We build low-voltage distribution cabinets and need an insulating clamp frame that holds the three main copper bars, one per phase, to the cabinet.
Several frames stand along each run of bars, and our own fitters install and service them.

1. Volume is 30,000 frames a year. Factory cost should stay below 9 euros each.
2. The bars are flat, 100 x 10 mm, standing on edge at 120 mm centres, ±1 mm. They carry 1,600 A, may reach 105 °C, and must be free to slide lengthwise as they warm.
3. Frames stand 500 mm apart. Each carries 45 N of weight per bar and must survive a 30 kA fault for one second, 63 kA peak.
4. Rated insulation voltage is 660 V. Keep at least 18 mm, over surfaces and through air, between any bar and earthed metal. Insulation must be V-0.
5. The cabinet offers one flat ledge beyond one outer bar, and no other support. One M10 bolt fixes the frame, 56 to 68 mm outside that bar's centre. The bars' lower edges must sit 35 to 50 mm above the ledge. All exposed metal must be earthed through this fixing.
6. Stay within 420 mm across the phases, 210 mm high and 45 mm along the bars, and below 1.8 kg.
7. With ordinary hand tools, and no part coming off, each bar must gain at least 2 mm of room for feeding in.
8. A cracked insulator must be replaceable with the bars left in place, propped, and the side panels off.
9. Provide a flat place for an 85 x 65 mm rating label.
10. A version at another phase pitch may follow. It should reuse most of the tooling.
11. The maker is a general electrical-hardware firm with machining, sheet-metal work, presses, welding, plastics moulding and assembly. Castings, extrusions, plating, rubber parts and standard hardware come from regular suppliers.

---

## Two loads that take different paths

**Fault.** Two bars 120 mm apart at 63 kA push on each other with 2×10⁻⁷ × 63,000² / 0.12 = 6.6 kN a metre, or 3.3 kN a frame. The forces on the three bars sum to zero, so the frame can contain them and spare the ledge.

**Weight.** Three bars at 45 N and a frame of about 15 N make 150 N, all hanging to one side of a single bolt. This is a steady bending load on the fixing.

The bars also grow about 1.2 mm a metre over 70 K. The frame must therefore guide them without gripping them.

## Holding three bars so that they can be let go

| Layout | For | Against |
|---|---|---|
| One moulded frame with three slots | Fewest pieces | Slots cannot open; a crack means pulling the bars |
| A post for each bar on a steel rail | Simple insulators | Even at the 35 mm height limit a bar's centre is 85 mm above the ledge: 3.3 kN × 0.085 m = 280 N m on a post |
| Blocks stacked across the phases, squeezed by two studs | Fault force runs straight along blocks and studs; slackening opens every slot | More pieces, and the preload passes through plastic |

I take the stack. Each slot is a notch in one block, closed by the flat wall of the next. The lands beside the notch meet the neighbour and act as the stop, so tightening sets the stack and not the grip on the bar.

A 20 mm slot block and a 100 mm spacer make the 120 mm pitch. Joining them would save two mouldings a frame. Kept apart, another pitch needs only a new spacer and new stud and sleeve lengths.

The notch is 10.5 mm deep and 104 mm wide, for 0.5 mm and 4 mm of play. I estimate that a tight, warm stack takes about 0.2 mm of the 0.5. Chamfers open each mouth to 11 mm.

## Insulators: mostly air

Seven solid blocks, 184 x 35 mm over 300 mm less the three slots, would hold 1.82 litres. At 1.65 g/cm³ that is 3.0 kg, well over the limit before any steel. So the blocks are cored, and at 210,000 pieces a year injection moulding is the cheap way to core them.

The resin is PBT with 30% glass, V-0. It is good for about 130 °C and takes up far less water than nylon, so the slots keep their size.

- **Slot block:** a 2.5 mm floor behind the bar, backed by two rows of five cells with 1.5 mm ribs.
- **End block:** 3 mm walls, three rows of cells and 17 mm bosses, because it bridges the studs and takes the load from the nuts.
- **Phase spacer:** a 3 mm middle web, two 2 mm ribs and two stud tunnels. The wall facing the bar is 8.5 mm thick and cored to a box. A beaded panel on the web takes the label.

A shallow trough runs along both long edges of the stack.

## Steel ends that resist bowing

An outer bar thrown outward tries to bow the end of the stack between studs 142 mm apart. The bar is stiffer than the steel, so it bears at its edges, 21 mm inside the stud axes. With the bar centred, that gives 1,650 N × 21 mm = 35 N m; resting 2 mm low in its slot, 37 N m.

| End piece, 34 mm wide | Section modulus | Stress at 35 N m |
|---|---|---|
| Flat strip, 2.66 mm | 40 mm³ | 865 MPa, fails |
| Flat bar, 5 mm | 142 mm³ | 245 MPa, with 33% more steel than the 12 mm channel |
| Channel, 10 mm deep, 2.66 mm sheet | 122 mm³ | 284 MPa, but about 420 MPa at the 4.6 kN peak estimated below, fails |
| Channel, 12 mm deep, 2.66 mm sheet | 177 mm³ | 196 MPa, before the end block helps |

The 12 mm channel in S355 stays below yield at that peak, weighs less than the 5 mm bar and is about four times as stiff. Its flanges point outward and leave room for a 13 mm socket. Its back beds 2 mm into the end block, where it bears on the ribs and bosses and covers the cells.

## One end becomes the foot

A separate bracket would put another joint in the path of the weight. Instead, one channel is bent outward at its lower end into a foot, level with the stack's lower edge.

- At the outer end of the knee: 150 N × 0.157 m = 23.5 N m, or 133 MPa.
- At the farthest bolt position: 150 N × 0.19 m = 28.5 N m. The oblong hole leaves 162 mm³, so 176 MPa.

The flanges lie inside the bend and have metal to spare there. The die gives them room to bulge to 39 mm overall, inside the 45 mm limit; the flanges' depth makes the bulges longer, not wider. The 29 x 11 mm hole lets the bolt's centre move 18 mm. A 20 mm washer sits on the 20.7 mm flat between the corner radii.

## Studs that must not become a shortcut for current

At 6 N m, each M8 stud pulls about 6 / (0.2 × 0.008) = 3.75 kN. With half the 4.6 kN peak estimated below added it carries 6.05 kN on 36.6 mm², or 165 MPa against 355.

Along a joint, only about 15 mm separates a bar's edge from a bare stud. A heat-shrink sleeve covers all six joints and runs 15 mm past the last one, which brings the path to over 28 mm. At 9 mm across in 9.5 mm bores, it also lines up the mouldings.

A 340 mm bolt would be a special. I use plain rod threaded at both ends. At the foot end a nut runs tight against the shank and serves as the head. At the other end the thread is 25 mm long, so the nut can back off six turns, 7.5 mm, and stay fully engaged. The two spring washers on each stud take up about 4 mm of that as they open. The other 3.5 mm goes to one slot at a time.

## Materials and processes

| Piece | Count | Material | Process | What it asks of the shape |
|---|---|---|---|---|
| Phase spacer | 2 | PBT-GF30 V0 | Injection moulding, two slides | Drafted pockets; bores that narrow to the middle |
| Slot block | 3 | PBT-GF30 V0 | Injection moulding along the bores | 0.75° draft, cells open on one face |
| End block | 2 | PBT-GF30 V0 | Injection moulding along the bores | Seat and cells on the same side |
| Plain channel | 1 | S355, zinc plated | Progressive die | Inside radius 1.5 times the sheet |
| Footed channel | 1 | S355, zinc plated | Stamped straight, knee bent in a second die | Room for the flanges to bulge |
| Stud | 2 | S355, zinc plated | Rod cut, chamfered, die-cut threads | Stock diameter, 7.94 mm |

Bought: two sleeves, and four each of M8 nuts, flat washers and spring washers.

## Building the stack

1. Lay the footed channel on its side on a plate, foot pointing away from the stack, and bed an end block against it.
2. Add slot block, spacer, slot block, spacer, slot block, all notches toward the foot. Close with the second end block and the plain channel.
3. Sleeve the studs, fit the washers and run on the foot-end nuts.
4. Push the studs through from the foot end. Fit the other washers and nuts, square the stack and tighten in turn.
5. Gauge the slots and flash-test samples.

## Check against the brief

| Need | Verdict |
|---|---|
| Cost | Not costed: pieces, plating and assembly must be priced against the 9 euros before release. Cored mouldings, stamped steel, plain rod and standard fasteners serve it |
| Pitch 120 ±1 mm | Not shown: 119.5 to 120.5 with bar play, which leaves 0.5 mm for moulding, squeeze and heat together; their sum is still to be worked out |
| Bars slide, 105 °C | Play is provided; hot sliding to be tested |
| Weight | Open: 176 MPa in plain bending against 355, but the knee's local stress is still to be worked out |
| Fault | To be tested: at the estimated peak the channel alone sees 4.6 / 3.3 × 37,000 / 177 = 291 MPa against 355. The mouldings' stresses have yet to be calculated |
| 660 V insulation | To be tested |
| 18 mm to earthed metal | Met: about 22 mm over the end block to the channel |
| V-0 insulation | Mouldings met by the resin grade. Sleeve open: it is flame-retardant, but must be changed if its maker can't certify V-0 |
| Ledge and bolt | Met: bars 40 mm above the ledge; bolt reachable from 55 to 70 mm |
| Earthing | Met: bolt, footed channel, nuts and studs, plain channel, all zinc plated |
| Size | Met: 377 x 184 x 39 mm against 420 x 210 x 45 |
| Mass | Met: 1.5 kg against 1.8 |
| 2 mm of extra room | Met feeding one bar at a time: 3.5 mm, or 2.1 mm with the tallest spring washers, 4.7 mm free; a seventh turn, still on full thread, then adds 1.25 mm. Shared among all three slots, the 3.5 mm would be only 1.2 mm each |
| Insulator replacement | Open until the buyer confirms about 320 mm free beyond the studs' tips at the foot end, for drawing them out; it also needs the fixing bolt's head and washers no more than 10 mm high, so that the lower stud's washer passes over them |
| Label | Met: 96 x 75 mm inside the bead |
| Another pitch | Met: the block and channel tools stay |

Weak spots, all still open:

- **Fault margin.** A bar gathers speed across its play. I estimate a peak near 4.6 kN. The channel alone then sees 4.6 / 3.3 × 196 = 273 MPa with the bar centred and 291 MPa with it resting low. To stay below yield it needs at least 4.6 / 3.3 × 37,000 / 355 = 145 mm³, which is why its flanges are 12 mm deep and not 10. At the widest tolerances less of the margin is left, and both channels must pass the fault test before release.
- **Knee.** Stress gathers at the edges of the bulges, and small spots there may yield under the bars' weight. That local stress needs a sum before release, and a larger knee radius or thicker sheet if it is too high.
- **Preload.** If a spacer's tunnel took the whole 3.75 kN at its mouth, it would see 47 MPa. The walls share it, but warm plastic settles. Spring washers follow part of this, and the nuts need retightening in service. The loss with bars at 105 °C must be measured to set how often.
- **Bar position.** Nothing fixes the bars lengthwise, so the run needs a stop elsewhere; the buyer has to say where.

design.py (build123d, millimetres) builds the pieces and their assembly, and ends with product, the parts list, where each made piece names the folder of its shop programs. Its other words: bodies: what moves as one, the first standing still; joins: how the copies of a body hold; joints: a tree, each at 0 in the pose drawn; after: joints that move first; holds_by: the pair that keeps a setting, or hand, or load; stops: copies that meet at the end of a range; order: each copy with the way it comes from, and how far; show: about six seconds of the product at work; stands: false if it is held, hung or bolted down; mounted: what a wall, door or bench holds; comes_out: pulls right out; part_of: the larger machine; carries: the load of its use; yearly: how many are made in a year; spec: the ratings, loads, sizes and flows of such a product; tools: tool points with their payload.

FILE: design.py
"""Three-phase busbar clamp frame: seven mouldings squeezed between two steel channels by two studs."""
from math import ceil, copysign, cos, radians, sin, tan

from build123d import *


# Stack: x along the studs, y along the bars' width, z along the bars
PHASE_PITCH = 120
PHASES = (-PHASE_PITCH, 0, PHASE_PITCH)
WIDTH, THICK = 184, 35
BLOCK = 20
SPACER = PHASE_PITCH - BLOCK
STACK_END = PHASE_PITCH + 1.5 * BLOCK
TROUGH, LIP, LIP_DRAFT = 3.5, 2, 5
WAIST = WIDTH - 2 * TROUGH
WALL = 2.5
DRAFT, SLIDE_DRAFT, ROOT_RADIUS = 0.75, 0.5, 0.7
CELLS, SLOT_ROWS, CELL_RIB, CELL_CORNER = 5, 2, 1.5, 1.2  # ribbed coring behind the slot walls
END_ROWS, END_WALL, END_BOSS = 3, 3, 17  # the end blocks bridge the studs and bear the nuts' load
SEAT = 2  # each channel's back beds this deep in its end block and shuts the cells
CHANNEL_BACK = STACK_END - SEAT

# Slot for a flat copper bar 100 x 10, which slides in it as it warms
BAR_WIDTH, BAR_THICK = 100, 10
SLOT_LENGTH, SLOT_DEPTH, SLOT_LEAD_IN = BAR_WIDTH + 4, BAR_THICK + 0.5, 0.5
CELL_PITCH = (SLOT_LENGTH + CELL_RIB) / CELLS

# Phase spacer
BAR_WALL = 8.5
WEB, RIB = 3, 2
WIDE_POCKET, POCKET_CORNER = 112, 1
TUNNEL = 15.5
PANEL, BEAD, BEAD_RISE = (77, 98), 1, 0.5
CELL_WIDTH = 4  # the thick wall is cored from below

# Channels
SHEET, BEND_RADIUS = 2.66, 4
CHANNEL_WIDTH, CHANNEL_LENGTH = 34, 180
CHANNEL_DEPTH = SEAT + 10  # keeps the channels below yield at a fault's peak
LEG, FOOT, KNEE, THROAT = 178, 57, 13, 5
HEEL = -WIDTH / 2
FOOT_HOLE, FOOT_HOLE_AT = (29, 11), 38  # ISO 273 medium clearance for the cabinet's M10 bolt
BULGE_LEAN, BULGE_RADIUS, BULGE_ROOT, BULGE_TOP, UPSET = 30, 9.5, 15.8, 19.5, 1.25
STROKE = 12  # degrees between the leg and the bending die's stroke, along which the bulges run out
MIDDLE = BULGE_TOP  # height of the studs' axes

# Bought: ISO 7089 washer, DIN 127 B spring washer, ISO 4032 nut
WASHER_BORE, WASHER_OUTSIDE, WASHER = 8.4, 16, 1.6  # under each spring washer
SPRING_BORE, SPRING_OUTSIDE, SPRING, SPRING_SPLIT = 8.1, 14.8, 2, 0.5
NUT_FLATS, NUT = 13, 6.8
NUT_SEAT = SHEET + WASHER + SPRING

# Studs, ISO 261 M8 x 1.25
THREAD, THREAD_PITCH = 8, 1.25
STUD_PITCH, STUD_LENGTH, STUD_CHAMFER = 142, 340, 0.8
STUDS = (-STUD_PITCH / 2, STUD_PITCH / 2)
STUD_ROD = 7.938  # plain 5/16 in shank between the threads
LONG_THREAD, SHORT_THREAD = 25, 14  # the nut by the foot is run tight against the shank, as a head
THREADS = {-1: LONG_THREAD, 1: SHORT_THREAD}
STUD_REACH = STUD_LENGTH - SHORT_THREAD - NUT_SEAT - CHANNEL_BACK  # from the middle phase to the plain end's tips
SLEEVE, SLEEVE_LENGTH = 9, 290  # insulates the shank at all six joints and lines the mouldings up
BORE, LEAD_IN = SLEEVE + 0.5, 0.5  # passes the sleeved stud
SLACK_TURNS = 6
SLACK = SLACK_TURNS * THREAD_PITCH
TURNS_OFF = ceil((STUD_REACH - CHANNEL_BACK - NUT_SEAT) / THREAD_PITCH)

ON_FACE = (Align.CENTER, Align.CENTER, Align.MIN)


def at_studs():
    return GridLocations(STUD_PITCH, 0, 2, 1)


def troughs():
    """The room between the two lips along each edge of the stack."""
    with BuildSketch(Plane.YZ) as pair:
        with PolarLocations(WIDTH / 2, 2):
            Trapezoid(THICK - 2 * (LIP - TROUGH * tan(radians(LIP_DRAFT))), 2 * TROUGH, 90 - LIP_DRAFT, rotation=90)
    return pair.sketch


def plain_block():
    with BuildSketch(Plane.YZ) as section:
        Rectangle(WIDTH, THICK)
    with BuildPart() as block:
        extrude(section.sketch - troughs(), BLOCK, taper=DRAFT)
    return block.part


def pockets(mouths, depth):
    """Drafted hollows with rounded floors, `depth` behind their mouths."""
    with BuildPart() as hollows:
        extrude(mouths, depth, taper=DRAFT)
        inward = Axis((0, 0, 0), mouths[0].normal_at())
        fillet(hollows.edges().group_by(inward)[-1], ROOT_RADIUS)
    return hollows.part


def cells(rows=SLOT_ROWS, wall=WALL, boss=TUNNEL):
    """Mouths of the cells behind the bar and of those round the studs; the long ribs run on into the bosses."""
    row = (THICK - 2 * wall + CELL_RIB) / rows
    with BuildSketch(Plane.YZ) as grid:
        with GridLocations(0, row, 1, rows):
            Rectangle(WAIST - 2 * wall, row - CELL_RIB)
        with GridLocations(CELL_PITCH, 0, CELLS - 1, 1):
            Rectangle(CELL_RIB, THICK, mode=Mode.SUBTRACT)
        with GridLocations(SLOT_LENGTH + RIB, 0, 2, 1):
            Rectangle(RIB, THICK, mode=Mode.SUBTRACT)
        with at_studs():
            Rectangle(CELL_RIB, THICK, mode=Mode.SUBTRACT)
            Circle(boss / 2, mode=Mode.SUBTRACT)
        fillet(grid.vertices(), CELL_CORNER)
    mouths = grid.sketch.faces().sort_by_distance((0, 0, 0))
    return mouths[:CELLS * rows], mouths[CELLS * rows:]


def bores(x, length):
    """The two stud bores from the face at x: a lead-in, then narrowing to BORE over `length`."""
    mouth = BORE / 2 + abs(length) * tan(radians(DRAFT))
    with BuildPart() as pair:
        for radius, depth, taper in ((mouth, length, DRAFT), (mouth + LEAD_IN, copysign(2 * LEAD_IN, length), 45)):
            with BuildSketch(Plane.YZ.offset(x)):
                with at_studs():
                    Circle(radius)
            extrude(amount=depth, taper=taper)
    return pair.part


def channel_seat():
    with BuildPart() as seat:
        with BuildSketch(Plane.ZX):
            with Locations(Location((0, SEAT), 180)):
                add(channel_room(0, CHANNEL_DEPTH))
        extrude(amount=WIDTH / 2, both=True)
    return seat.part


def make_end_block():
    behind_bar, round_studs = cells(END_ROWS, END_WALL, END_BOSS)
    with BuildPart() as block:
        add(plain_block())
        add(pockets([*behind_bar, *round_studs], BLOCK - END_WALL), mode=Mode.SUBTRACT)
        add(channel_seat(), mode=Mode.SUBTRACT)
        add(bores(BLOCK, SEAT - BLOCK), mode=Mode.SUBTRACT)
    return block.part


def make_slot_block():
    floor = BLOCK - SLOT_DEPTH
    behind_bar, round_studs = cells()
    with BuildPart() as block:
        add(plain_block())
        with BuildSketch(Plane.YZ.offset(floor)):  # notch for the bar
            Rectangle(SLOT_LENGTH, THICK)
        extrude(amount=SLOT_DEPTH, taper=-DRAFT, mode=Mode.SUBTRACT)
        chamfer(block.faces().filter_by(Axis.X).sort_by(Axis.X)[1].edges().sort_by(SortBy.LENGTH)[-2:], SLOT_LEAD_IN)
        add([pockets(behind_bar, floor - WALL), pockets(round_studs, BLOCK - WALL)], mode=Mode.SUBTRACT)
        add([bores(0, BLOCK - WALL), bores(BLOCK, -WALL)], mode=Mode.SUBTRACT)
    return block.part


def make_phase_spacer():
    length = SPACER - BAR_WALL - WALL
    middle = BAR_WALL + length / 2
    narrow = (WAIST - WIDE_POCKET) / 2 - WALL - RIB
    with BuildSketch(Plane((middle, 0, -THICK / 2))) as mouths:
        RectangleRounded(length, WIDE_POCKET, POCKET_CORNER)
        with GridLocations(0, WIDE_POCKET + 2 * RIB + narrow, 1, 2):
            RectangleRounded(length, narrow, POCKET_CORNER)
    with BuildSketch(Plane((BAR_WALL / 2, 0, -THICK / 2))) as behind_bar:
        with GridLocations(0, CELL_PITCH, 1, CELLS):
            RectangleRounded(CELL_WIDTH, CELL_PITCH - CELL_RIB, CELL_CORNER)
    _, round_studs = cells()
    to_web = pockets(mouths.sketch.faces(), (THICK - WEB) / 2)
    with BuildPart() as spacer:
        Box(SPACER, WIDTH, THICK, align=(Align.MIN, Align.CENTER, Align.CENTER))
        half_troughs = extrude(troughs(), SPACER / 2, taper=SLIDE_DRAFT, mode=Mode.SUBTRACT)
        mirror(half_troughs, Plane.YZ.offset(SPACER / 2), mode=Mode.SUBTRACT)
        add(to_web, mode=Mode.SUBTRACT)  # the underside has the top's three pockets
        mirror(to_web, Plane.XY, mode=Mode.SUBTRACT)
        with BuildSketch(Plane.YZ):  # stud tunnels
            with at_studs():
                Circle(TUNNEL / 2)
        extrude(amount=SPACER)
        with BuildSketch(Plane((middle, 0, WEB / 2))):  # bead round the label panel
            Rectangle(*PANEL)
            Rectangle(*(side - 2 * BEAD for side in PANEL), mode=Mode.SUBTRACT)
        extrude(amount=BEAD_RISE)
        add(pockets(behind_bar.sketch.faces(), THICK - WEB), mode=Mode.SUBTRACT)
        add(pockets(round_studs, BAR_WALL - WALL), mode=Mode.SUBTRACT)
        add([bores(0, SPACER / 2), bores(SPACER, -SPACER / 2)], mode=Mode.SUBTRACT)
    return spacer.part


def channel_room(inset, depth):
    """The channel's outline filled in, `inset` inside its outer face; the back lies on y = 0."""
    with BuildSketch() as room:
        with Locations((0, inset)):
            Rectangle(CHANNEL_WIDTH - 2 * inset, depth - inset, align=(Align.CENTER, Align.MIN))
        fillet(room.vertices().group_by(Axis.Y)[0], BEND_RADIUS + SHEET - inset)
    return room.sketch


def make_plain_channel():
    with BuildPart() as channel:
        with BuildSketch(Plane.YZ):
            add(channel_room(0, CHANNEL_DEPTH))
            add(channel_room(SHEET, CHANNEL_DEPTH), mode=Mode.SUBTRACT)
        extrude(amount=CHANNEL_LENGTH / 2, both=True)
        with at_studs():
            Hole(BORE / 2)
    return channel.part


def knee_room(inset, past=0):
    """The footed channel filled in: along the leg (x), round the knee and up the foot (z), `past` beyond its ends."""
    top, lean, thickened = HEEL + LEG + past, radians(BULGE_LEAN), UPSET * inset
    root = BULGE_ROOT - thickened * cos(lean)
    with BuildPart() as room:
        with BuildSketch(Plane.XZ) as side:
            Polygon((HEEL + inset, inset), (top, inset), (top, FOOT + past), (HEEL + inset, FOOT + past), align=None)
            fillet(side.vertices().sort_by_distance((HEEL, 0))[0], KNEE - inset)
        extrude(amount=CHANNEL_WIDTH / 2 - inset, both=True)
        bends = room.edges().filter_by(Plane.XZ).filter_by(lambda e: e.center().X < top - 1 and e.center().Z < FOOT - 1)
        fillet(bends, BEND_RADIUS + SHEET - inset)
        with BuildSketch(Plane.XZ.offset(root)):  # a bulge in each flange
            with Locations(Location((HEEL + KNEE, KNEE), STROKE)):
                SlotCenterPoint((2 * KNEE, 0), (0, 0), 2 * (BULGE_RADIUS - thickened * sin(lean)))
        mirror(extrude(amount=BULGE_TOP - thickened - root, taper=90 - BULGE_LEAN), Plane.XZ)
    return room.part


def make_footed_channel():
    with BuildPart() as channel:
        add(knee_room(0))
        add(knee_room(SHEET), mode=Mode.SUBTRACT)
        with BuildSketch(Plane.XZ):  # edge of the flanges
            with Locations((HEEL + CHANNEL_DEPTH, CHANNEL_DEPTH)):
                RectangleRounded(LEG, FOOT, THROAT, align=Align.MIN)
        extrude(amount=CHANNEL_WIDTH, both=True, mode=Mode.SUBTRACT)
        with at_studs():
            Hole(BORE / 2)
        with BuildSketch(Plane.YZ.offset(HEEL)):
            with Locations((0, FOOT_HOLE_AT)):
                SlotOverall(*FOOT_HOLE, rotation=90)
        extrude(amount=SHEET, mode=Mode.SUBTRACT)
    return channel.part


def make_stud():
    with BuildPart() as stud:
        Cylinder(STUD_ROD / 2, STUD_LENGTH)
        for side, length in THREADS.items():
            with Locations((0, 0, side * (STUD_LENGTH - length) / 2)):
                Cylinder(THREAD / 2, length)
        rims = stud.edges().filter_by(GeomType.CIRCLE).sort_by(Axis.Z)
        chamfer([rims[0], rims[-1]], STUD_CHAMFER)
    return stud.part


def make_sleeve():
    """Drawn as shrunk onto the shank."""
    with BuildPart() as sleeve:
        Cylinder(SLEEVE / 2, SLEEVE_LENGTH)
        Hole(STUD_ROD / 2)
    return sleeve.part


def make_washer():
    with BuildPart() as washer:
        Cylinder(WASHER_OUTSIDE / 2, WASHER, align=ON_FACE)
        Hole(WASHER_BORE / 2)
    return washer.part


def make_spring_washer():
    """Drawn pressed flat; free, it stands twice as high."""
    with BuildPart() as washer:
        Cylinder(SPRING_OUTSIDE / 2, SPRING, align=ON_FACE)
        Hole(SPRING_BORE / 2)
        with Locations(Location((SPRING_OUTSIDE / 2, 0, SPRING / 2), (30, 0, 0))):
            Box(SPRING_OUTSIDE, SPRING_SPLIT, 4 * SPRING, mode=Mode.SUBTRACT)
    return washer.part


def make_nut():
    with BuildPart() as nut:
        with BuildSketch():
            RegularPolygon(NUT_FLATS / 2, 6, major_radius=False)
        extrude(amount=NUT)
        with BuildSketch(Plane.XZ):  # thread and 30 degree chamfers
            Polygon((THREAD / 2, 0), (NUT_FLATS / 2, 0), ((NUT_FLATS + NUT / tan(radians(30))) / 2, NUT / 2),
                    (NUT_FLATS / 2, NUT), (THREAD / 2, NUT), align=None)
        revolve(axis=Axis.Z, mode=Mode.INTERSECT)
    return nut.part


def in_stack(x, turn=0):
    return Location((x, 0, MIDDLE), (0, 0, turn))


def in_bores(x):
    return [Location((x, y, MIDDLE), (0, 90, 0)) for y in STUDS]


def on_end(side, out=0, y=0):
    """A place `out` beyond the seat at the plain end (side -1) or the foot end (side 1), its z pointing outward."""
    return Plane((side * (CHANNEL_BACK + out), y, MIDDLE), (0, 1, 0), (side, 0, 0)).location


if __name__ == "__main__":
    end_block, slot_block, spacer = make_end_block(), make_slot_block(), make_phase_spacer()
    stud, sleeve = make_stud(), make_sleeve()
    washer, spring_washer, nut = make_washer(), make_spring_washer(), make_nut()
    stud_ends = [(side, y) for side in (-1, 1) for y in STUDS]
    assembly = Compound(children=[
        on_end(1) * make_footed_channel(),  # Footed channel-1
        on_end(-1) * make_plain_channel(),  # Plain channel-1
        in_stack(-STACK_END) * end_block,  # End block-1
        in_stack(STACK_END, 180) * end_block,  # End block-2
        *[in_stack(x - BLOCK / 2) * slot_block for x in PHASES],  # Slot block
        *[in_stack(x + BLOCK / 2) * spacer for x in PHASES[:2]],  # Phase spacer
        *[place * stud for place in in_bores(STUD_LENGTH / 2 - STUD_REACH)],  # Stud
        *[place * sleeve for place in in_bores(0)],  # Sleeve
        *[on_end(side, SHEET, y) * washer for side, y in stud_ends],  # Washer
        *[on_end(side, SHEET + WASHER, y) * spring_washer for side, y in stud_ends],  # Spring washer
        *[on_end(side, NUT_SEAT, y) * nut for side, y in stud_ends],  # Nut
    ])

RESIN = {"material": "PBT-GF30 V0", "finish": "black plastic"}
STEEL = {"material": "structural steel S355", "finish": "zinc steel"}
OUT, FOOTWARD, ACROSS = [-1, 0, 0], [1, 0, 0], [0, 1, 0]
SIDES = dict(zip(("near", "far"), STUDS))
SLOTS = {f"Slot block-{n}": [x + (BLOCK - SLOT_DEPTH) / 2, 0, MIDDLE + THICK / 2] for n, x in enumerate(PHASES, 1)}
BAR_WEIGHT, FAULT_FORCE = 45, 3300  # newtons from 500 of bar: at rest, and at most in a 30 kA fault
FASTENERS = ("Washer", "Spring washer", "Nut")
SLACKENED = {"near nut": 360 * SLACK_TURNS, "far nut": 360 * SLACK_TURNS}
NUTS_OFF = {"near nut": 360 * TURNS_OFF, "far nut": 360 * TURNS_OFF}
SLOT_WALLS = {1: "Phase spacer-1", 2: "Phase spacer-2", 3: "End block-2"}
JAW_OFF = {n: ceil(STUD_REACH) + x + BLOCK for n, x in enumerate(PHASES, 1)}

product = {
    "name": "Three-phase busbar clamp frame",
    "yearly": 30000,
    "pieces": {
        "Footed channel": {"folder": "footed_channel", **STEEL},
        "Plain channel": {"folder": "plain_channel", **STEEL},
        "End block": {"folder": "end_block", **RESIN},
        "Slot block": {"folder": "slot_block", **RESIN},
        "Phase spacer": {"folder": "phase_spacer", **RESIN},
        "Stud": {"folder": "stud", **STEEL, "threads": [
            {"male": True, "d": THREAD, "pitch": THREAD_PITCH, "from": [0, 0, side * STUD_LENGTH / 2],
             "to": [0, 0, side * (STUD_LENGTH / 2 - length)]} for side, length in THREADS.items()]},
        "Sleeve": {"bought": f"heat-shrink sleeving 12/6 x {SLEEVE_LENGTH}, flame-retardant polyolefin, 1 kV, 125 C",
                   "material": "polyolefin", "finish": "black plastic", "grams": 5},
        "Washer": {"bought": "ISO7089 M8"},
        "Spring washer": {"bought": "spring lock washer M8, DIN 127 B, 8.1 x 14.8 x 2",
                          "material": "zinc steel", "finish": "zinc steel", "grams": 1.6},
        "Nut": {"bought": "ISO4032 M8"},
    },
    "bodies": {
        "frame": ["Footed channel-1", "End block-2"],
        "jaw L1": ["Slot block-1", "End block-1", "Plain channel-1",
                   "Washer-1", "Washer-2", "Spring washer-1", "Spring washer-2"],
        "jaw L2": ["Slot block-2", "Phase spacer-1"],
        "jaw L3": ["Slot block-3", "Phase spacer-2"],
        "near stud": ["Stud-1", "Sleeve-1", "Washer-3", "Spring washer-3", "Nut-3"],
        "far stud": ["Stud-2", "Sleeve-2", "Washer-4", "Spring washer-4", "Nut-4"],
        "near nut": ["Nut-1"],
        "far nut": ["Nut-2"],
    },
    "joins": [[f"Sleeve-{n}", f"Stud-{n}", "crimp"] for n in (1, 2)],  # shrunk tight all round the shank
    # Jaws and studs slide as far as the nuts are backed off, and come right off without them
    "joints": [
        *[{"name": f"{side} stud", "type": "slide", "on": "frame", "moves": f"{side} stud",
           "at": [STACK_END, y, MIDDLE], "axis": FOOTWARD, "range": [0, STUD_LENGTH], "after": NUTS_OFF,
           "comes_out": True, "holds_by": [f"Washer-{n}", "Footed channel-1"]}
          for n, (side, y) in enumerate(SIDES.items(), 3)],
        *[{"name": f"{side} nut", "type": "screw", "on": f"{side} stud", "moves": f"{side} nut",
           "at": [-STACK_END, y, MIDDLE], "axis": OUT, "pitch": THREAD_PITCH, "range": [0, 360 * TURNS_OFF],
           "comes_out": True, "holds_by": [f"Spring washer-{n}", f"Nut-{n}"]}
          for n, (side, y) in enumerate(SIDES.items(), 1)],
        *[{"name": f"slot L{n}", "type": "slide", "on": "frame", "moves": f"jaw L{n}", "at": [0, STUDS[0], MIDDLE],
           "axis": OUT, "range": [0, JAW_OFF[n]], "comes_out": True, "holds_by": [f"Slot block-{n}", wall],
           "after": NUTS_OFF | {f"slot L{k}": JAW_OFF[k] for k in range(1, n)}} for n, wall in SLOT_WALLS.items()],
    ],
    # The lands beside each notch are the stop, so the nuts squeeze the stack and leave the bars their play
    "stops": [
        *[{"joint": f"{side} nut", "at": 0, "between": [f"Nut-{n}", f"Spring washer-{n}"]}
          for n, side in enumerate(SIDES, 1)],
        *[{"joint": f"{side} stud", "at": 0, "between": [f"Washer-{n}", "Footed channel-1"]}
          for n, side in enumerate(SIDES, 3)],
        *[{"joint": f"slot L{n}", "at": 0, "between": [f"Slot block-{n}", wall]} for n, wall in SLOT_WALLS.items()],
    ],
    # The mouldings butt flat and the studs go in last, so the stack can also be built round fitted bars
    "order": [
        {"put": ["Footed channel-1"]},
        *[{"put": [copy], "from": ACROSS, "travel": WIDTH + BLOCK} if "spacer" in copy else
          {"put": [copy], "from": OUT, "travel": BLOCK}
          for copy in ("End block-2", "Slot block-3", "Phase spacer-2", "Slot block-2", "Phase spacer-1",
                       "Slot block-1", "End block-1", "Plain channel-1")],
        *[{"group": f"{side} stud", "steps": [
            {"put": [f"Stud-{n}"]},
            {"put": [f"Sleeve-{n}"], "from": OUT, "travel": STUD_LENGTH},
            *[{"put": [f"{name}-{n + 2}"], "from": FOOTWARD, "travel": LONG_THREAD} for name in FASTENERS]]}
          for n, side in enumerate(SIDES, 1)],
        *[{"put": [f"@{side} stud"], "from": FOOTWARD, "travel": STUD_LENGTH + FOOT} for side in SIDES],
        *[{"put": [f"{name}-1", f"{name}-2"], "from": OUT, "travel": LONG_THREAD} for name in FASTENERS],
    ],
    "show": [
        {"move": SLACKENED, "seconds": 1.8},
        {"move": {"slot L1": SLACK, "slot L2": SLACK * 2 / 3, "slot L3": SLACK / 3}, "seconds": 1.2},
        {"move": {"slot L1": 0, "slot L2": 0, "slot L3": 0}, "seconds": 1.2},
        {"move": {"near nut": 0, "far nut": 0}, "seconds": 1.8},
    ],
    "carries": [{"on": [block], "newtons": BAR_WEIGHT, "way": [0, -1, 0]} for block in SLOTS],
    "spec": {
        "volts": 660, "amps": 1600, "hz": 50, "ka": 30, "watts_lost": 0, "cooling": "AN", "ip": 0, "grams": 1540,
        "size": [STUD_REACH + CHANNEL_BACK + FOOT, WIDTH, 2 * BULGE_TOP],
        "mates": [*([block, f"slot for a flat bar {BAR_WIDTH} x {BAR_THICK}", mouth, [0, 0, 1]]
                    for block, mouth in SLOTS.items()),
                  ["Footed channel-1", "oblong hole for M10"]],
        # Each stud draws out over the foot once its nut is off; the mouldings then lift out from between the bars
        "swap": {"pull": FOOTWARD, "grip": "Nut-3", "release": "near nut", "live": False, "tools": True},
        # In a fault the bars push on one another, so their forces cancel through the studs and spare the foot
        # As an end block and its channel bow, the stiffer bar bears at its edges, close to the studs
        "loads": [*({"joint": nut, "newton_metres": 6} for nut in SLACKENED),
                  {"on": "Slot block-1", "newtons": FAULT_FORCE, "way": OUT,
                   "at": [PHASES[0] + BLOCK / 2 - SLOT_DEPTH, 0, MIDDLE]},
                  {"on": "End block-2", "newtons": FAULT_FORCE, "way": FOOTWARD, "at": [STACK_END - BLOCK, 0, MIDDLE]}],
    },
    "part_of": "low-voltage distribution cabinet",
    "stands": False,
    "mounted": ["Footed channel-1"],
}
